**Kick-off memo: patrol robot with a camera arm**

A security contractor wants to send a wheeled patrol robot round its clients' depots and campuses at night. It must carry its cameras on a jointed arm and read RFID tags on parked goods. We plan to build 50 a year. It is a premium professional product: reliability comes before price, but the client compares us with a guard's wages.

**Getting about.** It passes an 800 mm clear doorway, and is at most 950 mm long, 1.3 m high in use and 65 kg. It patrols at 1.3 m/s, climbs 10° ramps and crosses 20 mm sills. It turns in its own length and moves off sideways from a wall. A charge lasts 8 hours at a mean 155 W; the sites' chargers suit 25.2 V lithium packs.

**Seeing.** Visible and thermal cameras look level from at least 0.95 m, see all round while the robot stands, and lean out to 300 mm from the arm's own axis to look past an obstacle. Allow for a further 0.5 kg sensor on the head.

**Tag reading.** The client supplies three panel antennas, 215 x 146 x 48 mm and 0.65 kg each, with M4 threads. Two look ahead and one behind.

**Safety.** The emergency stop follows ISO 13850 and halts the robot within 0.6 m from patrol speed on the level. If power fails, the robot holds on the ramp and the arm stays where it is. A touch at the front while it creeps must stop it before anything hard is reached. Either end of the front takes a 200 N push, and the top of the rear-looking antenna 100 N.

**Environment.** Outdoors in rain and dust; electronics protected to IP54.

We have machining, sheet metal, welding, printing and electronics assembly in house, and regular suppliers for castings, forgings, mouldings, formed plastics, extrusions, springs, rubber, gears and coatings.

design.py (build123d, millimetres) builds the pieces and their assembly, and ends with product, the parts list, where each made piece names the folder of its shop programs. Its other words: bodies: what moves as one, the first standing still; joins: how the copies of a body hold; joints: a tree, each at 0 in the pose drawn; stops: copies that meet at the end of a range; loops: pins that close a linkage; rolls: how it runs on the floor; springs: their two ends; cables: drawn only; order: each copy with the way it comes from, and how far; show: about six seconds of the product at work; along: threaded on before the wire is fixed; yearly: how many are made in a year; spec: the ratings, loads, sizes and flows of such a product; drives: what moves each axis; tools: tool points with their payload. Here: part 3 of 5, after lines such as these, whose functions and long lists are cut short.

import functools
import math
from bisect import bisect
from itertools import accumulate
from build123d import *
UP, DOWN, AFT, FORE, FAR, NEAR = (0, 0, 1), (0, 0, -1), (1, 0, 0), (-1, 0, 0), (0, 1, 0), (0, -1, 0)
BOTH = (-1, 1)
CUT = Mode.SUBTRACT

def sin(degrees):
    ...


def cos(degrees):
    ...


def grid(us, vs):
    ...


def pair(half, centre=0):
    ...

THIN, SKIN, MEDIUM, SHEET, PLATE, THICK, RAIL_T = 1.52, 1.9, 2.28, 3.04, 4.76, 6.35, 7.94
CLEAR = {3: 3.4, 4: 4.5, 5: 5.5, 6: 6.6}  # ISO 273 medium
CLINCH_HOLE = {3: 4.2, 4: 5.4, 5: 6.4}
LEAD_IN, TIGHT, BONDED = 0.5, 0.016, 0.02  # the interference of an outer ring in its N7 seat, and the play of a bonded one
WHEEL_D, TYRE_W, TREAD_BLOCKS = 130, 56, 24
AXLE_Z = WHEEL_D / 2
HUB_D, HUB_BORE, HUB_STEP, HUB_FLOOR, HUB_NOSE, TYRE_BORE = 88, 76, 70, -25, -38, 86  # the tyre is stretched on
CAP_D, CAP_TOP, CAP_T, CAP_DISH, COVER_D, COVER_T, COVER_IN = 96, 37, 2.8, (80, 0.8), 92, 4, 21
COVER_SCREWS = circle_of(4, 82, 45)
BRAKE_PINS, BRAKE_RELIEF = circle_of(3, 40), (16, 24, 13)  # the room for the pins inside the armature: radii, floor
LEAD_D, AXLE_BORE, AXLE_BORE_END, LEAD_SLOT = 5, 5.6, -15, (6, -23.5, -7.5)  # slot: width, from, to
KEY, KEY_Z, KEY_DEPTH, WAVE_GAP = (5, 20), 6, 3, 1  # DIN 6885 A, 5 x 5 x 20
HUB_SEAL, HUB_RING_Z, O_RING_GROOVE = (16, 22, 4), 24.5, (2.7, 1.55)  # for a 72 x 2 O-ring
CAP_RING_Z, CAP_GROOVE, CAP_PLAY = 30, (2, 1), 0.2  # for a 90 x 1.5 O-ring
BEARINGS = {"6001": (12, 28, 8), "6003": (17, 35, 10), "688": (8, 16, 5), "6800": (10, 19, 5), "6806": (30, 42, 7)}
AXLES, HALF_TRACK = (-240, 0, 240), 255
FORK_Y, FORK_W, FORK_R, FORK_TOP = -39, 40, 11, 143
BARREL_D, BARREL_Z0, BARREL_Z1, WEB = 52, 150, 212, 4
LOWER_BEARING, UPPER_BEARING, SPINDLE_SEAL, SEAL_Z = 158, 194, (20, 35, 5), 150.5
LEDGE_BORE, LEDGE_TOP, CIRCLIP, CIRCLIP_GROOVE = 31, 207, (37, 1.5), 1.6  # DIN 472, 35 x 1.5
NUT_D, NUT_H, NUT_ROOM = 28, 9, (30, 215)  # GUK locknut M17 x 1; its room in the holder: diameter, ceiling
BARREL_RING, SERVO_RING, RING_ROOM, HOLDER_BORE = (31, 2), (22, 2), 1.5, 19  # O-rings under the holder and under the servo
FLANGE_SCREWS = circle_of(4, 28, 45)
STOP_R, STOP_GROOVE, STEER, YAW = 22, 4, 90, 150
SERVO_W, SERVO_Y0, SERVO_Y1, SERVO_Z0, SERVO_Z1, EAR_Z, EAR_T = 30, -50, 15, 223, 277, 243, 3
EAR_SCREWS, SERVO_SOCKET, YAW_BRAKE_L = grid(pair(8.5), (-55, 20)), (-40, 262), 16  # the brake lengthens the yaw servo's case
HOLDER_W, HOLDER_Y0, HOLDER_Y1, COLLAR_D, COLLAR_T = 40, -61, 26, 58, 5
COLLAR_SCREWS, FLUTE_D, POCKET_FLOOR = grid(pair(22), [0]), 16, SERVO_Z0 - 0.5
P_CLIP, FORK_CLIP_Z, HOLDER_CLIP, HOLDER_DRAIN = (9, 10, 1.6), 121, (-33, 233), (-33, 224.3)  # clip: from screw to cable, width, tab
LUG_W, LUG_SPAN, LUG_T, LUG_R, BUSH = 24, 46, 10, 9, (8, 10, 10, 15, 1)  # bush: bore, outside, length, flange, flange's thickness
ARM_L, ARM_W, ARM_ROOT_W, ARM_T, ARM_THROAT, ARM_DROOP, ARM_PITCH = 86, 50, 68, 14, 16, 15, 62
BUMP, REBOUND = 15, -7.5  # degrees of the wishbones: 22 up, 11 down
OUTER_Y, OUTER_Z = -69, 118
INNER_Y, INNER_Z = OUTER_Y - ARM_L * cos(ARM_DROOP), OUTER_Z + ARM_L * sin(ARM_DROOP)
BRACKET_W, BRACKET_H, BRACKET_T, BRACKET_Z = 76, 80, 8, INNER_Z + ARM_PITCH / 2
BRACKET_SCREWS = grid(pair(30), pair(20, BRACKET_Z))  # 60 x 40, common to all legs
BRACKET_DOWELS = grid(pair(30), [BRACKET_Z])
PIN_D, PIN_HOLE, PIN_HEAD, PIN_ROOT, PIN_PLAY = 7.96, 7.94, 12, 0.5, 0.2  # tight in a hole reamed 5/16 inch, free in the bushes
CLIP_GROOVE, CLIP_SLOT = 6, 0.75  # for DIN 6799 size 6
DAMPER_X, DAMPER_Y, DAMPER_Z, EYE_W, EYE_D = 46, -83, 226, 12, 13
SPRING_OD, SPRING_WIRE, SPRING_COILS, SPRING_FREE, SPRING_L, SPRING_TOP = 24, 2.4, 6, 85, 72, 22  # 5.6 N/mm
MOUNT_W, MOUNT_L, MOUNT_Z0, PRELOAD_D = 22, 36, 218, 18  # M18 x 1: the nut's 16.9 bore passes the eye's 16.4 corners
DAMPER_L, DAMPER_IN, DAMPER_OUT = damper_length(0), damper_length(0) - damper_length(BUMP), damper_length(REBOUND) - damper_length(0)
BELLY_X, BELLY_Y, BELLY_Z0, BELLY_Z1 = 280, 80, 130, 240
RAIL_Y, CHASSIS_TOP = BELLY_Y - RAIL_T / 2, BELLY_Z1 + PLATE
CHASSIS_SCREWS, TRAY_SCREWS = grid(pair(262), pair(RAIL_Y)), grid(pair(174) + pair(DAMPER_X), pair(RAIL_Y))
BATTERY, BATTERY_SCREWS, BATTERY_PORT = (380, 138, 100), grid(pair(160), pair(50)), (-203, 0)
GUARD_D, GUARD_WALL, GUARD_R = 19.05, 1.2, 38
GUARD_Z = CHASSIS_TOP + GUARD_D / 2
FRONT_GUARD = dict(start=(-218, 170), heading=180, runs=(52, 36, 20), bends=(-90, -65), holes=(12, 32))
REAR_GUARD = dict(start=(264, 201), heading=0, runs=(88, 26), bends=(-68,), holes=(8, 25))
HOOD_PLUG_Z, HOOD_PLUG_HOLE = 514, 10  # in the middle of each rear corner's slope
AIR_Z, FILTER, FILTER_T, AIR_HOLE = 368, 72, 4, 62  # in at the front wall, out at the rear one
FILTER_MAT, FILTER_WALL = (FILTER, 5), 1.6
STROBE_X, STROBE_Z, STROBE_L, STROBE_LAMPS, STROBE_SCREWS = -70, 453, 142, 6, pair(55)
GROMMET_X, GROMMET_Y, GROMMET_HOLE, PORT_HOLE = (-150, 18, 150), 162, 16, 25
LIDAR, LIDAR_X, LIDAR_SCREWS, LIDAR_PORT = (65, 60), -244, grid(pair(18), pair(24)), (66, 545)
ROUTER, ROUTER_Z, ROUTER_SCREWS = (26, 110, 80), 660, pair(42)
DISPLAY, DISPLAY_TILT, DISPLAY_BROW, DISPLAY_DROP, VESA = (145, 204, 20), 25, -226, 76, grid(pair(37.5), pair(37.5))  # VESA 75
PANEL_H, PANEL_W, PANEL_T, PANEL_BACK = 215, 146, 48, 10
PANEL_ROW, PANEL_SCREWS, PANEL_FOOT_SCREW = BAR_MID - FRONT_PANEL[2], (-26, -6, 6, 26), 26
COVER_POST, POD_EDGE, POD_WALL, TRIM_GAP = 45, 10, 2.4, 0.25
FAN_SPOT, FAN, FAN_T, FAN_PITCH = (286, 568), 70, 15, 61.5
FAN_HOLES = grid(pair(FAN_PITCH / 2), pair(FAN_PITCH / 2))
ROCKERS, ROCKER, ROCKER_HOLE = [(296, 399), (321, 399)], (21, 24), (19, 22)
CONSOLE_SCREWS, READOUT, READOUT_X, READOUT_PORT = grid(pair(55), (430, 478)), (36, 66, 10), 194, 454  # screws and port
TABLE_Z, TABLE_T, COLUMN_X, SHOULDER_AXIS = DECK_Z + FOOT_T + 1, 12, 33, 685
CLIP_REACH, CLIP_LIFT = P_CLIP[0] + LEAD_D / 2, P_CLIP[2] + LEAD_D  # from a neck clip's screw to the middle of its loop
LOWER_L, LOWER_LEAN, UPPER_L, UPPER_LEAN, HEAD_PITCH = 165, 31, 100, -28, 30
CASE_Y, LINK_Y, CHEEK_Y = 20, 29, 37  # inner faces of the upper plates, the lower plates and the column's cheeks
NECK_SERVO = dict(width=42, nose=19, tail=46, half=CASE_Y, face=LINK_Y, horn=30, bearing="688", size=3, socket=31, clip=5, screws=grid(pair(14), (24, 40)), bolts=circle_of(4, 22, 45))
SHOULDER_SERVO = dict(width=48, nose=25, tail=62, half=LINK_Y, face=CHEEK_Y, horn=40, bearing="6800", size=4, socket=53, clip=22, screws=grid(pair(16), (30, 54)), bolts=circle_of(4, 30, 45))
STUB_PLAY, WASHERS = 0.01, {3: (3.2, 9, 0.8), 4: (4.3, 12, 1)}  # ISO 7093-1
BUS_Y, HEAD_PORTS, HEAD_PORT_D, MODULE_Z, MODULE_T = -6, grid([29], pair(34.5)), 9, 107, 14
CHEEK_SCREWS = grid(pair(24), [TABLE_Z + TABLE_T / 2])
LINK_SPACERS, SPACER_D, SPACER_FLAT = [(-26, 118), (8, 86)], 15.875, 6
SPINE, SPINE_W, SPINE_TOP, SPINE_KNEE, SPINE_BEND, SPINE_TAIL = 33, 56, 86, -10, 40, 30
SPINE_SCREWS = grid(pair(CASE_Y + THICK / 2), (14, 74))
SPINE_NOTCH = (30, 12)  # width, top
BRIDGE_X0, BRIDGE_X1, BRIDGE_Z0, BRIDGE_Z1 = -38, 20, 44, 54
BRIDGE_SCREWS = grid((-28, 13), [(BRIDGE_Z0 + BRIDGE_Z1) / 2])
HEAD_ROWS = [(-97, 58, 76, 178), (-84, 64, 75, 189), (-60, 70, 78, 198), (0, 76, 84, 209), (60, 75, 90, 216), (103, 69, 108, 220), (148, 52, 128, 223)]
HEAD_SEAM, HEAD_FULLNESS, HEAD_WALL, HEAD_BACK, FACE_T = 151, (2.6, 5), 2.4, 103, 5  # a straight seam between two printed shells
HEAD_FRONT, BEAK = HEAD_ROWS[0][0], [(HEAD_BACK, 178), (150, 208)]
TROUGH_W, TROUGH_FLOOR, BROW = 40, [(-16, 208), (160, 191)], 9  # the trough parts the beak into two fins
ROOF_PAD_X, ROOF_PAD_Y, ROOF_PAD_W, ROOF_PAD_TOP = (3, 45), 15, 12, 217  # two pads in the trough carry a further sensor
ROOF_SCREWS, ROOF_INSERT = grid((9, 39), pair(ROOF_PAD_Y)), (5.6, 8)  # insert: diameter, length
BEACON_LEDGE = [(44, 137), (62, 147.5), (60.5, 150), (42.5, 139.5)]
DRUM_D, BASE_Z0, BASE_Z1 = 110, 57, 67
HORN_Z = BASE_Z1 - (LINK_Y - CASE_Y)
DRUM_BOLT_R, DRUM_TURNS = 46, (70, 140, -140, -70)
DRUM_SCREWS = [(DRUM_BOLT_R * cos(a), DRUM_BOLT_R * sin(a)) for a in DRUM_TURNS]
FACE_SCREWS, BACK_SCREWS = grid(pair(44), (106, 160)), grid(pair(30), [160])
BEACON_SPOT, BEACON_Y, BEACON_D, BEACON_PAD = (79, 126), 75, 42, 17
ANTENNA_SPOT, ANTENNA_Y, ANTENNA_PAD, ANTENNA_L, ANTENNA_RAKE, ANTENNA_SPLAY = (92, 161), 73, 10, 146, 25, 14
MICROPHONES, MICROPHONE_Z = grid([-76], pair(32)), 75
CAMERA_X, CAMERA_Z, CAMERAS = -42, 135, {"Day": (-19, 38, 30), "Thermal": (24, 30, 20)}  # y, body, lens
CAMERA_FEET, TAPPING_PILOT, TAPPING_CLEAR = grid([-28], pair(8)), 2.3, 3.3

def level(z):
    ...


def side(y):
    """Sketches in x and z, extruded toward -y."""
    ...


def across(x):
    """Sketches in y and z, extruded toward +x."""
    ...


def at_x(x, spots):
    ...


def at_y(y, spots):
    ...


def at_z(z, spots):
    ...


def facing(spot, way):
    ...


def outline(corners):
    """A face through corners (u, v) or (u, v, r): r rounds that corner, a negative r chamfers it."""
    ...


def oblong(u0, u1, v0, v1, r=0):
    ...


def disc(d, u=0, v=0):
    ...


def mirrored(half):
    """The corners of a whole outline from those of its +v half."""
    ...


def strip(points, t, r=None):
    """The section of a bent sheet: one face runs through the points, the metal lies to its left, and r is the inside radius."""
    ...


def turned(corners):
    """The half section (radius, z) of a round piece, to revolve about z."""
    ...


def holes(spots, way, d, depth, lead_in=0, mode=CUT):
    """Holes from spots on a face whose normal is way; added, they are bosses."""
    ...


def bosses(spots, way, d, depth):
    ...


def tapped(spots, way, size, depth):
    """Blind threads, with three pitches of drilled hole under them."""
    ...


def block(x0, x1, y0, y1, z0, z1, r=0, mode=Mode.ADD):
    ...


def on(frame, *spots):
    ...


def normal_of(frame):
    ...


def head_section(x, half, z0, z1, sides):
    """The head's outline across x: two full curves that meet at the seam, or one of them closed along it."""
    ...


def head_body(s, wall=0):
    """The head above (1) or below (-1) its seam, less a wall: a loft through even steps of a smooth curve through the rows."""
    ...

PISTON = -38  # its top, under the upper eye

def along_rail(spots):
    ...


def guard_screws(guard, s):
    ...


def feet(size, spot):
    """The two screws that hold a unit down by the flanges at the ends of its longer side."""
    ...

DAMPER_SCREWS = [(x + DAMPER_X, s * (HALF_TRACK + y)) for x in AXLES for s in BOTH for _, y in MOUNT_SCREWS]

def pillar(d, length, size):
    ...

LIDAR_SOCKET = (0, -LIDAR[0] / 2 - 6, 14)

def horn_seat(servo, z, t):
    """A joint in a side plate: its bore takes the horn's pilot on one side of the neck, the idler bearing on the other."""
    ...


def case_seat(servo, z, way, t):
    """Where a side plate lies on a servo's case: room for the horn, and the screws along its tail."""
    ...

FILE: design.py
def make_column_cheek():
    z = SHOULDER_AXIS
    with BuildPart() as cheek:
        extrude(side(THICK / 2) * outline([(-COLUMN_X, TABLE_Z, 1), (COLUMN_X, TABLE_Z, 1), (COLUMN_X, z + 12, 4), (14, z + 23, 8), (-14, z + 23, 8), (-COLUMN_X, z + 12, 4)]), THICK)
        horn_seat(SHOULDER_SERVO, z, THICK)
        holes(at_y(THICK / 2, CHEEK_SCREWS), FAR, CLEAR[5], THICK)
    return cheek.part


def make_lower_plate():
    with BuildPart() as plate:
        extrude(side(PLATE / 2) * outline([(-27, -27, 26), (27, -27, 26), (27, 30, 40), (21, 70, 40), (21, LOWER_L + 21, 20), (-20, LOWER_L + 21, 20), (-20, 134, 6), (-37, 130, 8),
                                           (-37, 92, 6), (-27, 80, 6), (-27, 68, 4), (-33, 62, 5), (-33, 42, 6), (-27, 30, 10)]), PLATE)
        case_seat(SHOULDER_SERVO, 0, 1, PLATE)
        horn_seat(NECK_SERVO, LOWER_L, PLATE)
        holes(at_y(PLATE / 2, LINK_SPACERS), FAR, CLEAR[4], PLATE)
    return plate.part


def make_link_spacer():
    with BuildPart() as spacer:
        add(pillar(SPACER_D, 2 * LINK_Y, 4))
        split(bisect_by=across(SPACER_FLAT), keep=Keep.BOTTOM)
        tapped([(SPACER_FLAT, 0, LINK_Y + CLIP_REACH)], AFT, 3, 6)
    return spacer.part


def make_upper_plate():
    with BuildPart() as plate:
        extrude(side(THICK / 2) * outline([(-21, -21, 20), (14, -21, 16), (SPINE, 4, 6), (SPINE, SPINE_TOP - 4, 4), (18, UPPER_L + 21, 18), (-21, UPPER_L + 21, 20)]), THICK)
        case_seat(NECK_SERVO, 0, 1, THICK)
        case_seat(NECK_SERVO, UPPER_L, -1, THICK)
        tapped(at_x(SPINE, {(0, z) for _, z in SPINE_SCREWS}), AFT, 3, 7.5)
    return plate.part


def make_neck_cover():
    """The slotted cover on the back of the upper link; the cables run under it, and leave by the notch in its tail, clear of every edge."""
    knee = (SPINE, SPINE_KNEE)
    tail = Pos(knee[0], 0, knee[1]) * Rot(0, SPINE_BEND, 0)
    end = (tail * Pos(0, 0, -SPINE_TAIL)).position
    with BuildPart() as cover:
        extrude(side(SPINE_W / 2) * strip([(SPINE, SPINE_TOP), knee, (end.X, end.Z)], SKIN), SPINE_W)
        with BuildSketch(across(SPINE)):
            with Locations(*grid(pair(12), [44])):
                SlotOverall(52, 3.5, rotation=90)
            with Locations(*grid([0], (29, 59))):
                SlotOverall(22, 3.5, rotation=90)
        extrude(amount=SKIN, mode=CUT)
        with BuildSketch(Plane(tail * Plane.YZ.location)):
            with Locations(*grid(pair((SPINE_W + SPINE_NOTCH[0]) / 4), [-17])):
                SlotOverall(16, 3.5, rotation=90)
        extrude(amount=SKIN, mode=CUT)
        extrude(across(0) * oblong(*pair(SPINE_NOTCH[0] / 2), -2 * SPINE_TAIL, SPINE_NOTCH[1], 4), 2 * SPINE, mode=CUT)
        holes(at_x(SPINE, SPINE_SCREWS), FORE, CLEAR[3], SKIN)
    return cover.part


def make_wrist_cheek():
    with BuildPart() as cheek:
        with BuildSketch(side(PLATE / 2)):
            add(outline([(-46, 0, 6), (-4, -21, 18), (BRIDGE_X1, -10, 16), (BRIDGE_X1, BRIDGE_Z1, 2), (BRIDGE_X0, BRIDGE_Z1, 2)]))
            add(outline([(-39, 3, 2), (-19, -6, 2), (-18, 12, 2), (-36, 21, 2)]), mode=CUT)
            add(outline([(-34, 26, 2), (-15, 17, 3), (6, 21, 3), (6, 42, 3), (-32, 42, 3)]), mode=CUT)
        extrude(amount=PLATE)
        horn_seat(NECK_SERVO, 0, PLATE)
        holes(at_y(PLATE / 2, BRIDGE_SCREWS), FAR, CLEAR[4], PLATE)
    return cheek.part


def make_wrist_bridge():
    with BuildPart() as bridge:
        block(BRIDGE_X0, BRIDGE_X1, *pair(LINK_Y), BRIDGE_Z0, BRIDGE_Z1, 2)
        bosses([(0, 0, HORN_Z)], UP, 33, HORN_Z - BRIDGE_Z1)  # the pan bearing's shoulder
        holes([(0, 0, HORN_Z)], UP, BEARINGS["688"][1], HORN_Z - BRIDGE_Z0, LEAD_IN)
        holes(at_z(HORN_Z, NECK_SERVO["bolts"]), UP, CLEAR[3], HORN_Z - BRIDGE_Z0)
        for s in BOTH:
            tapped(at_y(s * LINK_Y, BRIDGE_SCREWS), (0, s, 0), 4, 9)
    return bridge.part


def stub_end(servo):
    """The idler's stub ends just inside its bearing, so that a screw and washer clamp the inner ring."""
    return (0, servo["face"] + BEARINGS[servo["bearing"]][2] - PIN_PLAY, 0)


def clip_spot(servo):
    """The thread in the case's side that takes the leads' clip."""
    return (servo["width"] / 2, CLIP_REACH, servo["clip"])


def servo_case(servo):
    """A bus servo: axis along y, horn toward -y, tail along z, and the idler's stub toward +y."""
    bore, _, width = BEARINGS[servo["bearing"]]
    half = servo["half"]
    with BuildPart() as case:
        extrude(side(half) * oblong(*pair(servo["width"] / 2), -servo["nose"], servo["tail"], 5), 2 * half)
        bosses([(0, servo["face"], 0)], FAR, bore + 2.5, servo["face"] - half)
        bosses([stub_end(servo)], FAR, bore - STUB_PLAY, width - PIN_PLAY)
        holes([stub_end(servo)], FAR, servo["size"], 10)
        holes([(0, -half, 0)], NEAR, 14.06, 14)
        holes([clip_spot(servo)], AFT, 3, 6)
        for s in BOTH:
            block(s * servo["width"] / 2, s * (servo["width"] / 2 + 7), *pair(5, BUS_Y), *pair(5, servo["socket"]))  # keyed bus sockets
            holes(at_y(s * half, servo["screws"]), (0, s, 0), servo["size"], 8)
    return case.part


def servo_horn(servo):
    half, face = servo["half"], servo["face"]
    with BuildPart() as horn:
        bosses([(0, -face, 0)], NEAR, servo["horn"], face - half - 0.5)
        bosses([(0, -face - 3, 0)], NEAR, BEARINGS[servo["bearing"]][1] - 0.03, 3)
        bosses([(0, 14 - half, 0)], FAR, 14, 15)
        chamfer(horn.edges().sort_by(Axis.Y)[0], LEAD_IN)
        holes(at_y(-face, servo["bolts"]), NEAR, servo["size"], face - half - 0.5)
    return horn.part


# ======== Head ========
PAN_SCREWS = [(v, u) for u, v in NECK_SERVO["screws"]]


def camera_screws(name):
    y, size, _ = CAMERAS[name]
    return [(y + s * (size / 2 - 5), CAMERA_Z + s * (size / 2 - 5)) for s in BOTH]

def make_head_base():
    _, seat, width = BEARINGS["6806"]
    t = BASE_Z1 - BASE_Z0
    with BuildPart() as base:
        bosses([(0, 0, BASE_Z1)], UP, DRUM_D - 2 * HEAD_WALL - 0.6, t)
        holes([(0, 0, BASE_Z0)], DOWN, seat - TIGHT, HORN_Z + width - BASE_Z0, LEAD_IN)
        holes([(0, 0, BASE_Z0)], DOWN, seat - 3, t)
        holes(at_z(BASE_Z0, PAN_SCREWS + DRUM_SCREWS), DOWN, CLEAR[3], t)
        holes(at_z(BASE_Z0, CAMERA_FEET), DOWN, 3, t)
        holes(at_z(BASE_Z0, HEAD_PORTS), DOWN, HEAD_PORT_D, t, LEAD_IN)  # behind the wrist, so that the cables pass its corners as the head pans
    return base.part


def make_camera_bracket():
    top = CAMERA_Z + 20
    with BuildPart() as bracket:
        extrude(side(14) * strip([(CAMERA_X, top), (CAMERA_X, BASE_Z1), (CAMERA_FEET[0][0] + 5, BASE_Z1)], SKIN), 28)
        extrude(across(CAMERA_X) * outline([(-14, 96), (14, 96), (42, 112, 4), (42, top, 4), (-42, top, 4), (-42, 112, 4)]), SKIN)
        holes(at_z(BASE_Z1, CAMERA_FEET), DOWN, CLEAR[3], SKIN)
        for name, (y, _, _) in CAMERAS.items():
            holes(at_x(CAMERA_X, camera_screws(name)), FORE, CLEAR[3], SKIN)
            holes([(CAMERA_X, y, CAMERA_Z)], FORE, 9, SKIN)
    return bracket.part


def face_bosses(s):
    """Blocks in the corners of a shell's mouth, for the face's screws."""
    spots = [(y, z) for y, z in FACE_SCREWS if (z - HEAD_SEAM) * s > 0]
    for y, z in spots:
        lug = Solid.extrude(across(HEAD_FRONT) * oblong(y - math.copysign(4.5, y), math.copysign(80, y), *pair(4.5, z)), (12, 0, 0))
        add(lug & head_body(s, HEAD_WALL / 2))
    holes(at_x(HEAD_FRONT, spots), FORE, TAPPING_PILOT, 10)


def make_head_lower():
    wall, back = HEAD_WALL, HEAD_BACK - HEAD_WALL
    with BuildPart() as shell:
        add(head_body(-1))
        bosses([(0, 0, 110)], UP, DRUM_D, 110 - BASE_Z0)
        split(bisect_by=across(HEAD_BACK), keep=Keep.BOTTOM)
        add(head_body(-1, wall).split(across(back), Keep.BOTTOM), mode=CUT)
        holes([(0, 0, 111)], UP, DRUM_D - 2 * wall, 111 - BASE_Z0)
        for turn in DRUM_TURNS:
            extrude(level(BASE_Z1) * Rot(0, 0, turn) * outline(mirrored([(DRUM_D / 2 - wall / 2, 4.5), (DRUM_BOLT_R - 4.5, 4.5, 4)])), 14)
        holes(at_z(BASE_Z1, DRUM_SCREWS), DOWN, TAPPING_PILOT, 11)
        face_bosses(-1)
        for y, z in BACK_SCREWS:
            extrude(side(y + 5) * outline([(back + 1, HEAD_SEAM - 18), (back + 1, HEAD_SEAM), (back - 0.2, HEAD_SEAM), (back - 0.2, z + 5), (back - 10, z + 5), (back - 10, HEAD_SEAM - 7)]), 10)
        holes(at_x(back, BACK_SCREWS), AFT, TAPPING_PILOT, 9)
        for s in BOTH:
            bosses(at_y(s * BEACON_Y, [BEACON_SPOT]), (0, s, 0), BEACON_D + 4, BEACON_PAD)
            holes(at_y(s * BEACON_Y, [BEACON_SPOT]), (0, s, 0), 10.5, BEACON_PAD)
            add(Solid.extrude(side(s * (BEACON_Y + 4)) * outline(BEACON_LEDGE), (0, -s * 10, 0)) - head_body(-1, wall / 2))
        bosses(at_z(MICROPHONE_Z, MICROPHONES), DOWN, 13, 10)
        holes(at_z(MICROPHONE_Z, MICROPHONES), DOWN, 8.2, 14)
    return shell.part


def make_head_upper():
    wall, tip = HEAD_WALL, HEAD_ROWS[-1][0] + 5
    under_beak = [(HEAD_BACK, HEAD_SEAM - 5), (tip, HEAD_SEAM - 5), (tip, BEAK[1][1]), BEAK[1], (*BEAK[0], 8)]
    behind_wall = [(HEAD_BACK - wall, HEAD_SEAM - 5), (tip, HEAD_SEAM - 5), (tip, 240), (HEAD_BACK - wall, 240)]
    (x0, z0), (x1, z1) = TROUGH_FLOOR
    trough = lambda more: Solid.extrude(across(x0) * oblong(*pair(TROUGH_W / 2 + more), z0 - more, z0 + 50, 5 + more), (x1 - x0, 0, z1 - z0))
    bed = lambda x: z0 - wall / 2 + (x - x0) * (z1 - z0) / (x1 - x0)  # half-way through the trough's floor
    front, rear = ROOF_PAD_X
    pad = [(front - 11, bed(front - 11)), (rear, bed(rear)), (rear, ROOF_PAD_TOP), (front, ROOF_PAD_TOP)]  # its front slopes, to print without support
    with BuildPart() as shell:
        add(head_body(1))
        extrude(side(100) * outline(under_beak), 200, mode=CUT)
        add(trough(0), mode=CUT)
        add(head_body(1, wall) - Solid.extrude(side(100) * outline(behind_wall), (0, -200, 0)) - trough(wall), mode=CUT)
        face_bosses(1)
        holes(at_x(HEAD_BACK, BACK_SCREWS), AFT, TAPPING_CLEAR, wall)
        for s in BOTH:
            bosses(at_y(s * ANTENNA_Y, [ANTENNA_SPOT]), (0, s, 0), 16, ANTENNA_PAD)
            holes(at_y(s * ANTENNA_Y, [ANTENNA_SPOT]), (0, s, 0), 6.5, ANTENNA_PAD)  # antenna bulkhead
            extrude(side(s * ROOF_PAD_Y + ROOF_PAD_W / 2) * outline(pad), ROOF_PAD_W)
        holes(at_z(ROOF_PAD_TOP, ROOF_SCREWS), UP, ROOF_INSERT[0], ROOF_INSERT[1] + 2)
    return shell.part


def make_head_face():
    x, half, z0, z1 = HEAD_ROWS[0]
    with BuildPart() as face:
        extrude(Face(head_section(x, half + 1, z0 - 1, z1 + BROW, BOTH)), FACE_T, dir=FORE)
        for y, _, lens in CAMERAS.values():
            holes([(x - FACE_T, y, CAMERA_Z)], FORE, lens + 1, FACE_T)
            holes([(x - FACE_T, y, CAMERA_Z)], FORE, lens + 6.4, 2)
        holes(at_x(x - FACE_T, FACE_SCREWS), FORE, TAPPING_CLEAR, FACE_T)
    return face.part


# ======== Standard parts and bought units ========
def ring(bore, outside, width):
    with BuildPart() as part:
        revolve(turned([(bore / 2, 0), (outside / 2, 0), (outside / 2, width), (bore / 2, width)]))
    return part.part


def make_screw(kind, size, length):
    r, tip = size / 2, min(0.12 * size, 0.6)
    shank = [(0, -length), (r, -length, -tip)]
    with BuildPart() as screw:
        if kind == "Cap":
            top, head = size, {3: 2.75, 4: 3.5, 5: 4.25, 6: 5}[size]
            revolve(turned([*shank, (r, 0), (head, 0), (head, top, -0.1 * size), (0, top)]))
        elif kind == "Button":
            top, head = 0.55 * size, 0.95 * size
            revolve(turned([*shank, (r, 0), (head, 0), (head, 0.15 * top), (0.55 * head, top, size / 2), (0, top)]))
        else:
            top = 0
            revolve(turned([*shank, (r, -0.62 * size), (1.12 * size, 0), (0, 0)]))
        with BuildSketch(level(top)):
            RegularPolygon({3: 2.5, 4: 3, 5: 4, 6: 5}[size] / 2 if kind == "Cap" else {3: 2, 4: 2.5, 5: 3}[size] / 2, 6, major_radius=False)
        extrude(amount=-(0.55 if kind == "Cap" else 0.35) * size, mode=CUT)
    return screw.part


def make_grub_screw():
    with BuildPart() as screw:
        revolve(turned([(0, -4), (1.5, -4, -0.36), (1.5, 0), (0, 0)]))
        with BuildSketch():
            RegularPolygon(0.75, 6, major_radius=False)
        extrude(amount=-1.5, mode=CUT)
    return screw.part


def make_tapping_screw(length):
    with BuildPart() as screw:
        revolve(turned([(0, -length), (0.3, -length), (1.45, 2.3 - length), (1.45, 0), (2.75, 0), (2.75, 1.4), (1.8, 2.4), (0, 2.4)]))
        block(-1.4, 1.4, -0.3, 0.3, 1.1, 2.4, mode=CUT)
        block(-0.3, 0.3, -1.4, 1.4, 1.1, 2.4, mode=CUT)
    return screw.part


def make_nut(size, flats, height):
    with BuildPart() as nut:
        with BuildSketch():
            RegularPolygon(flats / 2, 6, major_radius=False)
            Circle(size / 2, mode=CUT)
        extrude(amount=height)
    return nut.part


def make_nylon_nut(size, flats, height, collar):
    with BuildPart() as nut:
        add(make_nut(size, flats, height))
        revolve(turned([(size / 2, height), (0.47 * flats, height), (0.4 * flats, height + collar), (size / 2, height + collar)]))
    return nut.part


def make_locknut():
    """A nylon ring in its crown locks it, so it needs no tool from the side."""
    bore, r = BEARINGS["6003"][0] / 2, NUT_D / 2
    with BuildPart() as nut:
        revolve(turned([(bore, 0), (11.25, 0), (11.25, 1), (r, 1), (r, NUT_H - 3), (r - 2.5, NUT_H - 3), (r - 2.5, NUT_H, 1), (bore, NUT_H)]))
        with PolarLocations(r, 4):
            Box(4, 4, 3 * NUT_H, mode=CUT)
    return nut.part


def make_clinch_nut(size):
    with BuildPart() as nut:
        outside, height = {3: (6.3, 1.5), 4: (7.9, 2), 5: (8.7, 2)}[size]
        revolve(turned([(size / 2, -0.9), (CLINCH_HOLE[size] / 2, -0.9), (CLINCH_HOLE[size] / 2, 0), (outside / 2, 0), (outside / 2, height), (size / 2, height)]))
    return nut.part


def make_dowel(d, length):
    with BuildPart() as dowel:
        revolve(turned([(0, 0), (d / 2, 0, -0.1 * d), (d / 2, length, -0.1 * d), (0, length)]))
    return dowel.part


def make_clip():
    with BuildPart() as clip:
        with BuildSketch():
            Circle(6)
            Circle(CLIP_GROOVE / 2, mode=CUT)
            add(oblong(0, 7, -2.6, 2.6), mode=CUT)
        extrude(amount=0.7)
    return clip.part


def make_circlip(d, t):
    with BuildPart() as clip:
        extrude(disc(d) - disc(d - 5, 0.9) - oblong(0, d, -4, 4), t, dir=UP)
    return clip.part


def make_p_clip(d):
    """Its screw stands at the origin, and its cable runs along y."""
    reach, width, tab = P_CLIP
    centre = (reach + (d - LEAD_D) / 2, d / 2 + tab)
    with BuildPart() as clip:
        extrude(side(width / 2) * (disc(d + 2 * tab - 0.2, *centre) + oblong(-4.5, centre[0], 0, tab) - disc(d, *centre)), width)
        holes([(0, 0, tab)], UP, CLEAR[3], tab)
    return clip.part


def make_bearing_ring(name, outer):
    bore, outside, width = BEARINGS[name]
    race, ridge = bore / 2 + 0.16 * (outside - bore) + 0.03 * outer, 0.06 * (outside - bore)
    track = [(race, 0), (race, 0.3 * width), (race + ridge, 0.3 * width), (race + ridge, 0.7 * width), (race, 0.7 * width), (race, width)]
    if outer:
        track[1:5] = [(r, z + math.copysign(0.02, z - width / 2)) for r, z in track[1:5]]
    seat = (outside if outer else bore) / 2
    with BuildPart() as part:
        revolve(turned([(seat, 0, -0.3), *track, (seat, width, -0.3)]))
    return part.part


def make_lip_seal(bore, outside, width):
    with BuildPart() as seal:
        revolve(turned([(bore / 2, 0), (outside / 2, 0), (outside / 2, width), (outside / 2 - 1.5, width), (outside / 2 - 1.5, 1.5), (bore / 2 + 1.2, 1.5), (bore / 2 + 1.2, 3.5), (bore / 2, 3.5)]))
    return seal.part


def make_o_ring(bore, cord):
    with BuildPart() as part:
        Torus((bore + cord) / 2, cord / 2)
    return part.part


def make_bush():
    bore, outside, length, flange, t = BUSH
    with BuildPart() as bush:
        revolve(turned([(bore / 2, t), (flange / 2, t), (flange / 2, 0), (outside / 2, 0), (outside / 2, t - length, -0.3), (bore / 2, t - length)]))
    return bush.part


def make_grommet(wall=SKIN, hole=GROMMET_HOLE):
    r = hole / 2
    with BuildPart() as grommet:
        revolve(turned([(r - 2, 2), (r + 2.5, 2, 1), (r + 2.5, 0), (r, 0), (r, -wall), (r + 1, -wall), (r, -wall - 2), (r - 2, -wall - 2)]))
    return grommet.part


def panel_unit(front, thread, length):
    """A round unit that a nut holds in a panel: the half section of what stands in front, and its threaded stem."""
    with BuildPart() as unit:
        revolve(turned([(0, -length), (thread / 2, -length, -0.5), (thread / 2, 0), *front]))
    return unit.part


def make_sonar():
    return panel_unit([(11.5, 0), (11.5, 5, 2), (0, 5)], 16, 22)


def make_pilot_lamp():
    return panel_unit([(5, 0), (5, 4, 3), (0, 4)], 6, 14)


def make_main_switch():
    return panel_unit([(11, 0), (11, 4, -1), (7, 4), (7, 12, 1), (0, 12)], 16, 36)


def make_charge_socket():
    return panel_unit([(10, 0), (10, 3), (8, 3), (8, 9), (6.5, 9), (6.5, 2), (0, 2)], 16, 18)


def make_stop_button():
    return panel_unit([(15, 0), (15, 4, -1), (9, 4), (9, 13), (16, 13), (16, 23, 8), (0, 23)], 22, 42)


def make_beacon():
    return panel_unit([(BEACON_D / 2, 0), (BEACON_D / 2, 18, 15), (0, 18)], 10, BEACON_PAD + 8)


def make_stub_antenna():
    return panel_unit([(5, 0), (5, 4), (3.5, 5), (3.5, 26, 2), (0, 26)], 6, 10)


def make_rod_antenna():
    """Its rod stands along x from the knuckle."""
    with BuildPart() as antenna:
        add(panel_unit([(6.5, 0), (6.5, 16, 2), (0, 16)], 6, ANTENNA_PAD + 6))
        rod = Plane((0, 0, 9), x_dir=(cos(ANTENNA_SPLAY), 0, sin(ANTENNA_SPLAY)), z_dir=(-sin(ANTENNA_SPLAY), 0, cos(ANTENNA_SPLAY)))
        revolve(rod * outline([(0, 0), (0, 5.5), (40, 5.5), (ANTENNA_L, 3.8, 3), (ANTENNA_L, 0)]), Axis(rod.origin, rod.x_dir))
    return antenna.part


def make_microphone():
    with BuildPart() as microphone:
        revolve(turned([(0, 9), (4, 9), (4, 0), (5.5, 0), (5.5, -1.5), (10, -1.5, 4), (10, -22, 9), (0, -22)]))
    return microphone.part


def make_strobe():
    with BuildPart() as strobe:
        with BuildSketch():
            SlotOverall(STROBE_L, 24)
        extrude(amount=7)
        for k in range(STROBE_LAMPS):
            x = (k - (STROBE_LAMPS - 1) / 2) * 22.5
            revolve(Pos(x, 0) * turned([(0, 7), (9.5, 7), (9.5, 12, 4), (0, 12)]), Axis((x, 0, 0), UP))
        holes(at_z(0, grid(STROBE_SCREWS, [0])), DOWN, 3, 6)
    return strobe.part


def flanged_unit(size, fins=0):
    """An electronics unit on a flanged base, with two rows of keyed sockets on top."""
    length, width, height = size
    spots = feet(size, (0, 0))
    with BuildPart() as unit:
        block(*pair(length / 2), *pair(width / 2), 0, height, 2)
        block(*pair(max(spots[1][0] + 5, 8)), *pair(max(spots[1][1] + 5, 8)), 0, 3, 3)
        for k in range(fins):
            block(*pair(1.5, (k - (fins - 1) / 2) * 7), *pair(width / 2 - 18), height - 6, height, mode=CUT)
        for s in BOTH:
            block(*pair(length / 2 - 8), *pair(4, s * (width / 2 - 8)), height - 5, height, mode=CUT)
        holes(at_z(3, spots), UP, CLEAR[4], 3)
    return unit.part


def make_battery():
    length, width, height = BATTERY
    with BuildPart() as battery:
        block(*pair(length / 2), *pair(width / 2), 0, height, 6)
        block(-length / 2 - 20, -length / 2, -12, 12, height - 40, height - 20, 2)  # keyed power plug
        holes(at_z(0, BATTERY_SCREWS), DOWN, 4, 9)
    return battery.part


def make_router():
    with BuildPart() as router:
        block(0, ROUTER[0], *pair(ROUTER[1] / 2), *pair(ROUTER[2] / 2), 2)
        holes(at_x(0, grid(ROUTER_SCREWS, [0])), FORE, 4, 8)
    return router.part


def make_display():
    height, width, t = DISPLAY
    with BuildPart() as display:
        block(*pair(height / 2), *pair(width / 2), 0, t, 5)
        chamfer(display.edges().group_by(Axis.Z)[0], 4)
        block(*pair(height / 2 - 10), *pair(width / 2 - 10), t - 1, t, mode=CUT)
        holes(at_z(0, VESA), DOWN, 4, 8)
    return display.part


def make_panel_back():
    """Its back face is x = 0, and it looks toward -x."""
    with BuildPart() as back:
        extrude(across(-PANEL_BACK) * oblong(*pair(PANEL_W / 2 - 3), 0, PANEL_H - 3, 6), PANEL_BACK)
        bosses(at_x(1.5, grid(pair(PANEL_W / 2 - 10), range(12, PANEL_H, 47)) + grid(pair(21), [200])), AFT, 5.5, 1.5)  # the heads of the radome's screws
        holes(at_x(0, grid(PANEL_SCREWS, [PANEL_ROW])), AFT, 4, 8)
        holes(at_z(0, grid([-PANEL_BACK / 2], pair(PANEL_FOOT_SCREW))), DOWN, 4, 8)
    return back.part


def make_panel_radome():
    with BuildPart() as radome:
        extrude(across(-PANEL_T) * oblong(*pair(PANEL_W / 2), 0, PANEL_H, 9), PANEL_T)
        fillet(radome.edges().group_by(Axis.X)[0], 6)
        extrude(across(-PANEL_BACK) * oblong(*pair(PANEL_W / 2 - 3), -8, PANEL_H - 3, 6), PANEL_BACK, mode=CUT)
        extrude(across(3 - PANEL_T) * oblong(*pair(PANEL_W / 2 - 6), 4, PANEL_H - 6, 5), PANEL_T, mode=CUT)
    return radome.part


def make_fan():
    with BuildPart() as fan:
        with BuildSketch():
            RectangleRounded(FAN, FAN, 5)
            Circle(FAN / 2 - 2, mode=CUT)
            Circle(14)
            with PolarLocations(23, 7):
                Rectangle(22, 5, rotation=20)
            with GridLocations(FAN_PITCH, FAN_PITCH, 2, 2):
                Circle(2.2, mode=CUT)
        extrude(amount=FAN_T)
    return fan.part


def make_air_filter():
    """The frame, with its finger guard, stays on the wall when the mat is changed."""
    with BuildPart() as frame:
        with BuildSketch():
            RectangleRounded(FILTER, FILTER, 3)
            with GridLocations(6, 0, 9, 1):
                SlotOverall(52, 4.5, rotation=90, mode=CUT)
            with Locations(*FAN_HOLES):
                Circle(2.2, mode=CUT)
        extrude(amount=FILTER_T)
        for s in BOTH:
            block(s * (FILTER / 2 - 1), s * FILTER, -11, 11, 0, FILTER_T / 2, mode=CUT)
    return frame.part


def make_filter_mat():
    d, t = FILTER_MAT
    with BuildPart() as mat:
        bosses([(0, 0, FILTER_T)], DOWN, d, t)
    return mat.part


def make_filter_cover():
    """Its louvres shed the rain, and two catches hold it on the frame."""
    inside, top = FILTER / 2 + 0.1, FILTER_T + FILTER_MAT[1]
    with BuildPart() as cover:
        block(*pair(inside + FILTER_WALL), *pair(inside + FILTER_WALL), 0, top + FILTER_WALL, 3 + FILTER_WALL)
        block(*pair(inside), *pair(inside), 0, top, 3, CUT)
        for v in range(-28, 28, 6):
            extrude(across(-28) * outline([(v, top), (v + 4, top), (v + 2, top + FILTER_WALL), (v - 2, top + FILTER_WALL)]), 56, mode=CUT)
        for s in BOTH:
            extrude(side(10) * outline([(s * inside, 0), (s * inside, FILTER_T / 2), (s * (inside - 0.5), FILTER_T / 2 - 0.2)]), 20)
            for v in pair(10.5):
                block(s * inside, s * FILTER, *pair(0.5, v), 0, top, mode=CUT)
    return cover.part


def make_hood_plug():
    with BuildPart() as plug:
        r = HOOD_PLUG_HOLE / 2
        revolve(turned([(0, -THIN - 2), (r, -THIN - 2), (r + 0.6, -THIN), (r, -THIN), (r, 0), (r + 2, 0), (r + 2, 2, 1.5), (0, 2)]))
    return plug.part


def make_lidar():
    """It stands on z = 0, and looks out through its dome."""
    width, height = LIDAR
    with BuildPart() as lidar:
        block(*pair(width / 2), *pair(width / 2), 0, height - 24, 5)
        revolve(turned([(0, height - 24), (22, height - 24), (22, height, 20), (0, height)]))
        bosses([LIDAR_SOCKET], NEAR, 12, 6)  # keyed M12 socket
        holes(at_z(0, LIDAR_SCREWS), DOWN, 3, 5)
    return lidar.part


def make_speaker():
    with BuildPart() as speaker:
        revolve(turned([(0, 8), (12, 8), (29, 0), (32, 0), (32, 3), (16, 14), (16, 24), (0, 24)]))
    return speaker.part


def make_rocker():
    (w, h), (hole_w, hole_h) = ROCKER, ROCKER_HOLE
    with BuildPart() as rocker:
        block(*pair(w / 2), *pair(h / 2), 0, 3, 1)
        block(*pair(hole_w / 2), *pair(hole_h / 2), -14, 0)
        extrude(across(2.5 - w / 2) * outline([(2.5 - h / 2, 3), (h / 2 - 2.5, 3), (h / 2 - 2.5, 8), (0, 5), (2.5 - h / 2, 4.5)]), w - 5)
        for s in BOTH:  # spring catches
            extrude(across(-4) * outline([(s * hole_h / 2, -SKIN), (s * (hole_h / 2 + 0.6), -SKIN), (s * hole_h / 2, -9)]), 8)
            block(s * 4, s * 4.8, -2.4, 2.4, -21, -14)
    return rocker.part


def make_readout():
    length, width, t = READOUT
    with BuildPart() as readout:
        block(*pair(length / 2), *pair(width / 2), 0, 1.5, 1)
        block(*pair(length / 2 - 2), *pair(width / 2 - 2), -t, 0)
    return readout.part


def make_cover_post():
    with BuildPart() as post:
        add(make_nut(4, 7, COVER_POST))
        bosses([(0, 0, COVER_POST - 10)], UP, 4, COVER_POST - 10 + 8)
    return post.part


def make_camera(name):
    y, size, lens = CAMERAS[name]
    with BuildPart() as camera:
        extrude(across(CAMERA_X - 32) * oblong(*pair(size / 2, y), *pair(size / 2, CAMERA_Z), 3), 32)
        bosses([(HEAD_FRONT + 2, y, CAMERA_Z)], FORE, lens, CAMERA_X - 32 - HEAD_FRONT - 2)
        holes(at_x(CAMERA_X, camera_screws(name)), AFT, 3, 6)
    return camera.part


def make_head_module():
    with BuildPart() as module:
        block(16, 62, *pair(26), 0, MODULE_T, 3)
        holes(at_z(MODULE_T, PAN_SCREWS[1::2]), UP, CLEAR[3], MODULE_T)
    return module.part


def make_window(name):
    with BuildPart() as window:
        bosses([(0, 0, 0)], UP, CAMERAS[name][2] + 6, 2)
    return window.part


# ======== Where each copy stands, what it moves with, and when it is put in ========
places, bodies, joins, order = {}, {"chassis": []}, [], []
joints, loops, stops, springs, drives, wheels = [], [], [], [], [], []


class Bench:
    """A sub-assembly: its frame in the product, the body that its pieces belong to, and its steps."""

    def __init__(self, name, frame=Location(), body="chassis"):
        self.name, self.frame, self.body, self.steps = name, frame, body, []

    def point(self, *spot):
        return [round(v, 3) for v in (self.frame * Pos(*spot)).position]

    def way(self, way):
        return [round(v, 5) for v in (self.frame * Pos(*way)).position - self.frame.position]

    def copy(self, piece, at=Location(), body=None, **joined):
        places.setdefault(piece, []).append(self.frame * at)
        name = f"{piece}-{len(places[piece])}"
        bodies.setdefault(body or self.body, []).append(name)
        joins.extend([name, other, how] for how, other in joined.items())
        return name

    def step(self, names, way=None, travel=60):
        self.steps.append({"put": names, "from": self.way(way), "travel": travel} if way is not None else {"put": names})
        return names

    def put(self, piece, at=Location(), way=None, travel=60, body=None, **joined):
        return self.step([self.copy(piece, at, body, **joined)], way, travel)[0]

    def each(self, piece, spots, way, travel=20, body=None, **joined):
        """Copies whose own z points along way, which is also where they come from."""
        return self.step([self.copy(piece, facing(spot, way), body, **joined) for spot in spots], way, travel)

    def screws(self, kind, size, length, spots, way, body=None):
        return self.each(f"{kind} screw {'ST' if kind == 'Tapping' else 'M'}{size}x{length}", spots, way, length + 1, body)

    def bearing(self, name, at, way, travel, inner, outer):
        """inner, outer: the body and the copy that each ring is pressed to."""
        rings = [self.copy(f"Bearing {name} {which}", at, body) for which, (body, _) in (("inner", inner), ("outer", outer))]
        joins.extend([r, seat, "press"] for r, (_, seat) in zip(rings, (inner, outer)) if seat)
        return self.step(rings, way, travel)

    def panel_mount(self, piece, size, spot, way, wall, at=None):
        """A unit from outside, and its nut from inside."""
        way = Vector(way)
        unit = self.put(piece, at or facing(spot, way), way, 45)
        self.each(f"Panel nut M{size}", [Vector(spot) - way * wall], -way, 42 if size > 10 else 14)
        return unit

    def p_clip(self, piece, spot, way, toward):
        """A cable's clip and its screw; the loop lies toward that side of it."""
        self.put(piece, Location(Plane(spot, x_dir=toward, z_dir=way)), way, 10)
        self.screws("Button", 3, 6, [Vector(spot) + Vector(way) * P_CLIP[2]], way)

    def fan(self, at, wall):
        """A fan behind a wall, whose outside is z = 0 of the frame."""
        self.put("Fan", at * Pos(0, 0, -wall - FAN_T), -normal_of(at), 60)

    def through_screws(self, at, front, back, length):
        """Four screws on a fan's pitch, and their nuts."""
        self.screws("Button", 4, length, on(at, *at_z(front, FAN_HOLES)), normal_of(at))
        self.each("Fan nut", on(at, *at_z(-back, FAN_HOLES)), -normal_of(at), 10)

    def filter_mat(self, at, frame):
        """A mat and its cover, which go on and off by hand."""
        self.put("Filter mat", at, normal_of(at), 15)
        self.put("Filter cover", at, normal_of(at), 15, snap=frame)

    def by_way_of(self, *moves):
        """The last step takes several straight moves, from its place outward."""
        self.steps[-1] = {"put": self.steps[-1]["put"], "path": [self.way(move) for move in moves]}

    def take(self, group, way=None, travel=100):
        order.append({"group": group.name, "steps": group.steps})
        self.step([f"@{group.name}"], way, travel)

    def hinge(self, name, on, moves, at, axis, span=None):
        joints.append({"name": name, "type": "hinge", "on": on, "moves": moves, "at": self.point(*at), "axis": self.way(axis), **({"range": span} if span else {})})


def drive(joint, by, rated, peak, speed, brake=False):
    drives.append({"joint": joint, "by": by, "rated": rated, "peak": peak, "speed": speed, "brake": brake})


def steering_unit(bench, housing, turning, kind="Steering"):
    """Bearings, seal, spindle and servo in a housing. Gives the servo's two parts."""
    body, width = bench.body, BEARINGS["6003"][2]
    case = bench.put(housing)
    bench.bearing("6003", Pos(0, 0, UPPER_BEARING), DOWN, 100, (turning, None), (body, case))
    bench.put("Bearing spacer", way=DOWN, travel=100)
    bench.put("Spindle sleeve", way=DOWN, travel=100, body=turning)
    bench.bearing("6003", Pos(0, 0, LOWER_BEARING), DOWN, 70, (turning, None), (body, case))
    bench.put("Circlip", Pos(0, 0, LOWER_BEARING - CIRCLIP[1]), DOWN, 12)
    bench.put("Spindle seal", Pos(0, 0, SEAL_Z), DOWN, 10, press=case)
    shaft = Bench(f"{turning} spindle", bench.frame, turning)
    spindle = shaft.put("Spindle")
    shaft.put("Stop pin", Pos(0, -STOP_R, FORK_TOP), UP, 12, press=spindle)
    bench.take(shaft, DOWN, 115)  # a g6 sliding fit in the inner rings, drawn size on size
    bench.put("Locknut", Pos(0, 0, UPPER_BEARING + width), UP, 16, turning)  # 15 N m, with a lug socket
    bench.put("Barrel ring", Pos(0, 0, LEDGE_TOP + RING_ROOM / 2), UP, 14)
    bench.put("Servo holder", way=UP, travel=12)
    bench.screws("Button", 3, 10, at_z(BARREL_Z1 + COLLAR_T, COLLAR_SCREWS), UP)
    bench.put("Servo ring", Pos(0, 0, SERVO_Z0 - RING_ROOM / 2), UP, 25)
    servo = bench.step([bench.copy(f"{kind} servo"), bench.copy(f"{kind} output", body=turning)], UP, 35)
    bench.screws("Cap", 4, 45, at_z(EAR_Z + EAR_T, EAR_SCREWS), UP)  # tightened after a swing from lock to lock has centred the servo's tongue in the spindle
    return servo


def wheel(name, frame, fixed):
    """A hub motor with a brake, built up from its closed end. Gives its bench, axle, stator, magnet ring and tyre."""
    bench, rim, width = Bench(name, frame, name), TYRE_W / 2, BEARINGS["6001"][2]
    hub = bench.put("Hub")
    bench.put("Hub seal", Pos(0, 0, HUB_NOSE), DOWN, 10, press=hub)
    bench.bearing("6001", Pos(0, 0, HUB_FLOOR - width), UP, 65, (fixed, None), (name, hub))
    bench.put("Hub circlip", Pos(0, 0, HUB_FLOOR), UP, 60)
    rotor = bench.put("Magnet ring", way=UP, glue=hub)
    shaft = Bench(f"{name} axle", frame, fixed)
    axle = shaft.put("Axle")
    shaft.put("Key", way=AFT, travel=8)
    stator = shaft.put("Stator", way=UP, press=axle)
    shaft.put("Hall board", way=DOWN, travel=50, glue=stator)
    shaft.step([shaft.copy("Brake body", press=axle), shaft.copy("Brake disc", body=name)], UP, 30)
    shaft.put("Wave washer", Pos(0, 0, COVER_IN - WAVE_GAP), UP, 12)  # the outer bearing slides on the axle, and floats on this
    bench.take(shaft, UP, 90)
    tyre = bench.put("Tyre", way=UP, glue=hub)
    lid = Bench(f"{name} cover", frame, name)
    cover = lid.put("Hub cover")
    lid.bearing("6001", Pos(0, 0, COVER_IN), DOWN, 12, (fixed, None), (name, cover))
    lid.put("O-ring", Pos(0, 0, HUB_RING_Z), DOWN, 10)
    bench.take(lid, UP, 15)
    bench.put("Axle sleeve", way=DOWN, travel=30, body=fixed)
    bench.screws("Button", 3, 10, at_z(rim + COVER_T, COVER_SCREWS), UP)
    # The axle is turned until the disc's holes show through the cover's; the brake is lifted with 24 V while the pins go in.
    bench.each("Brake pin", at_z(rim + COVER_T, BRAKE_PINS), UP, press=cover)
    grip = bench.put("Cap ring", Pos(0, 0, CAP_RING_Z), UP, 6)
    bench.put("Hub cap", way=UP, travel=12, press=grip)
    return bench, axle, stator, rotor, tyre


def leg_frame(x, s):
    return Pos(x, s * HALF_TRACK, 0) * Rot(0, 0, 90 - s * 90)


def lead_side(x):
    """The side of a leg on which its leads run: forward (-1) or rearward."""
    return 1 if x < 0 else -1


AT_AXLE = Location(Plane((0, 0, AXLE_Z), x_dir=AFT, z_dir=FAR))


def leg(name, x, s):
    """One leg: its bracket is screwed to the rail, and the rest is then pinned to it. Both sides share every piece; the damper hangs on the side that faces the rear."""
    frame, rear, lead = leg_frame(x, s), Vector(s, 0, 0), Vector(s * lead_side(x), 0, 0)
    knuckle, steer, spin, lower, upper, damper, rod = (f"{name} {part}" for part in ("knuckle", "steering", "wheel", "lower arm", "upper arm", "damper", "damper rod"))
    bench = Bench(name, frame, knuckle)
    servo = steering_unit(bench, "Knuckle", steer)
    fork = Bench(f"{name} fork", frame, steer)
    fork.put("Wheel fork")
    fork.p_clip("Lead clip", (P_CLIP[0], FORK_Y - THICK, FORK_CLIP_Z), NEAR, FORE)
    bench.take(fork, DOWN, 10)
    bench.screws("Button", 4, 12, at_z(FORK_TOP - THICK, FLANGE_SCREWS), DOWN, steer)
    hub, axle, stator, rotor, tyre = wheel(spin, frame * AT_AXLE, steer)
    bench.take(hub, FAR, 90)
    bench.each("Axle nut", [(0, FORK_Y - THICK, AXLE_Z)], NEAR, 15, steer)
    bench.put("Axle boot", AT_AXLE, NEAR, 10, steer, glue=axle)
    bench.p_clip("Lead clip", (lead.X * HOLDER_W / 2, *HOLDER_CLIP), lead, NEAR)

    root = Bench(f"{name} bracket", frame)
    bracket = root.put("Leg bracket")
    for holder, lug, span, y, z in ((bench, f"Knuckle-{len(places['Knuckle'])}", LUG_W, OUTER_Y, OUTER_Z), (root, bracket, LUG_SPAN, INNER_Y, INNER_Z)):
        for e in BOTH:
            holder.each("Bush", at_x(e * span / 2, [(y, z), (y, z + ARM_PITCH)]), (e, 0, 0), 12, press=lug)

    def pin(piece, on, y, z, half, centre, body, eyes):
        spot = Vector(s * centre, y, z)
        on.put(piece, facing(spot + rear * half, -rear), rear, 2 * half + 6, body, press=eyes)
        clip(on, spot - rear * (half + PIN_PLAY), -rear, body)

    def clip(on, spot, way, body):
        on.put("E-clip", Location(Plane(spot + way * 0.025, x_dir=UP, z_dir=way)), DOWN, 12, body)

    arms = []
    for body, rise, piece in ((lower, 0, "Long pin"), (upper, ARM_PITCH, "Link pin")):
        arm = bench.put("Wishbone", Pos(0, INNER_Y, INNER_Z + rise) * Rot(-ARM_DROOP, 0, 0), NEAR, 30, body)
        pin(piece, bench, OUTER_Y, OUTER_Z + rise, ARM_W / 2, 0, body, arm)
        arms.append((body, rise, arm))

    top, eye = Vector(s * DAMPER_X, DAMPER_Y, DAMPER_Z), Vector(s * DAMPER_X, OUTER_Y, OUTER_Z)
    strut = Bench(f"{name} strut", frame * Location(Plane(top, x_dir=AFT, z_dir=top - eye)), damper)
    unit = strut.step([strut.copy("Damper body"), strut.copy("Damper rod", body=rod)])
    spring = strut.put("Spring", Pos(0, 0, -SPRING_TOP - SPRING_L), UP, 105)
    strut.put("Preload nut", Pos(0, 0, -SPRING_TOP), UP, 30)
    strut.each("Grub screw", [(0, PRELOAD_D / 2 + 4, 2.5 - SPRING_TOP)], FAR, 6)
    bench.take(strut, rear, 30)
    clip(bench, eye + rear * (EYE_W / 2 + PIN_PLAY / 2), rear, lower)
    mount = bench.put("Damper mount", Pos(s * DAMPER_X, 0, 0), UP, 20, "chassis")
    pin("Damper pin", bench, DAMPER_Y, DAMPER_Z, MOUNT_W / 2, DAMPER_X, "chassis", mount)

    chassis = Bench(f"{name} side", frame)
    chassis.steps = robot.steps  # from here on it is built on the robot
    chassis.take(root, FAR, 20)
    chassis.screws("Cap", 6, 16, at_y(BELLY_Y - HALF_TRACK + BRACKET_T, BRACKET_SCREWS), FAR)
    chassis.take(bench, FAR, 140)
    for body, rise, arm in arms:
        pin("Root pin", chassis, INNER_Y, INNER_Z + rise, ARM_ROOT_W / 2, 0, body, arm)

    bench.hinge(f"{name} suspension", "chassis", lower, (0, INNER_Y, INNER_Z), AFT, [REBOUND, BUMP])
    bench.hinge(f"{name} outer pin", lower, knuckle, (0, OUTER_Y, OUTER_Z), AFT)
    bench.hinge(f"{name} upper pin", "chassis", upper, (0, INNER_Y, INNER_Z + ARM_PITCH), AFT)
    bench.hinge(f"{name} damper eye", "chassis", damper, top, AFT)
    joints.append({"name": f"{name} stroke", "type": "slide", "on": damper, "moves": rod, "at": strut.point(0, 0, PISTON), "axis": strut.way(UP), "range": [-DAMPER_OUT, DAMPER_IN]})
    bench.hinge(f"{name} steer", knuckle, steer, (0, 0, BARREL_Z0), UP, [-STEER, STEER])
    bench.hinge(f"{name} drive", steer, spin, (0, 0, AXLE_Z), (0, s, 0))
    loops.append({"between": [upper, knuckle], "at": bench.point(0, OUTER_Y, OUTER_Z + ARM_PITCH), "axis": AFT})
    loops.append({"between": [rod, lower], "at": bench.point(*eye), "axis": AFT})
    stops.extend({"joint": f"{name} suspension", "at": end, "between": unit} for end in (REBOUND, BUMP))
    springs.append({"copy": spring, "from": [damper, strut.point(0, 0, -SPRING_TOP)], "to": [rod, strut.point(0, 0, -SPRING_TOP - SPRING_L)]})
    drive(f"{name} steer", servo, 4, 6, 90)
    drive(f"{name} drive", [stator, rotor], 1.5, 4, 1320, brake=True)
    wheels.append([f"{name} drive", tyre])


robot = Bench("robot")
LEGS = [(f"{row} {'left' if s < 0 else 'right'}", x, s) for row, x in zip(("front", "middle", "rear"), AXLES) for s in BOTH]


def fit_guards(piece, sizes):
    for s in BOTH:
        hoop = Bench(f"{piece.lower()} {'left' if s < 0 else 'right'}")
        tube = hoop.put(piece, Pos(0, 0, GUARD_Z) * Rot(90 - s * 90, 0, 0))
        hoop.each("Guard sleeve", at_z(CHASSIS_TOP, guard_screws(sizes, s)), UP, weld=tube)  # TIG
        robot.take(hoop, (0, s, 0) if sizes is REAR_GUARD else UP, 120)
        robot.screws("Button", 5, 30, at_z(CHASSIS_TOP + GUARD_D, guard_screws(sizes, s)), UP)
        robot.each("Guard nut", at_z(BELLY_Z1, guard_screws(sizes, s)), DOWN, 8)

def build_chassis():
    robot.put("Chassis plate")
    for s in BOTH:
        rail = robot.put("Rail", Pos(0, s * RAIL_Y, 0) * Rot(0, 0, 90 - s * 90), DOWN, 20)
        robot.each("Dowel", at_y(s * (BELLY_Y - RAIL_T), along_rail(BRACKET_DOWELS)), (0, s, 0), 16, press=rail)
    robot.screws("Button", 4, 16, at_z(CHASSIS_TOP, CHASSIS_SCREWS), UP)
    for name, x, s in LEGS:
        leg(name, x, s)
    robot.screws("Button", 4, 12, at_z(CHASSIS_TOP, DAMPER_SCREWS), UP)
    fit_guards("Front guard", FRONT_GUARD)
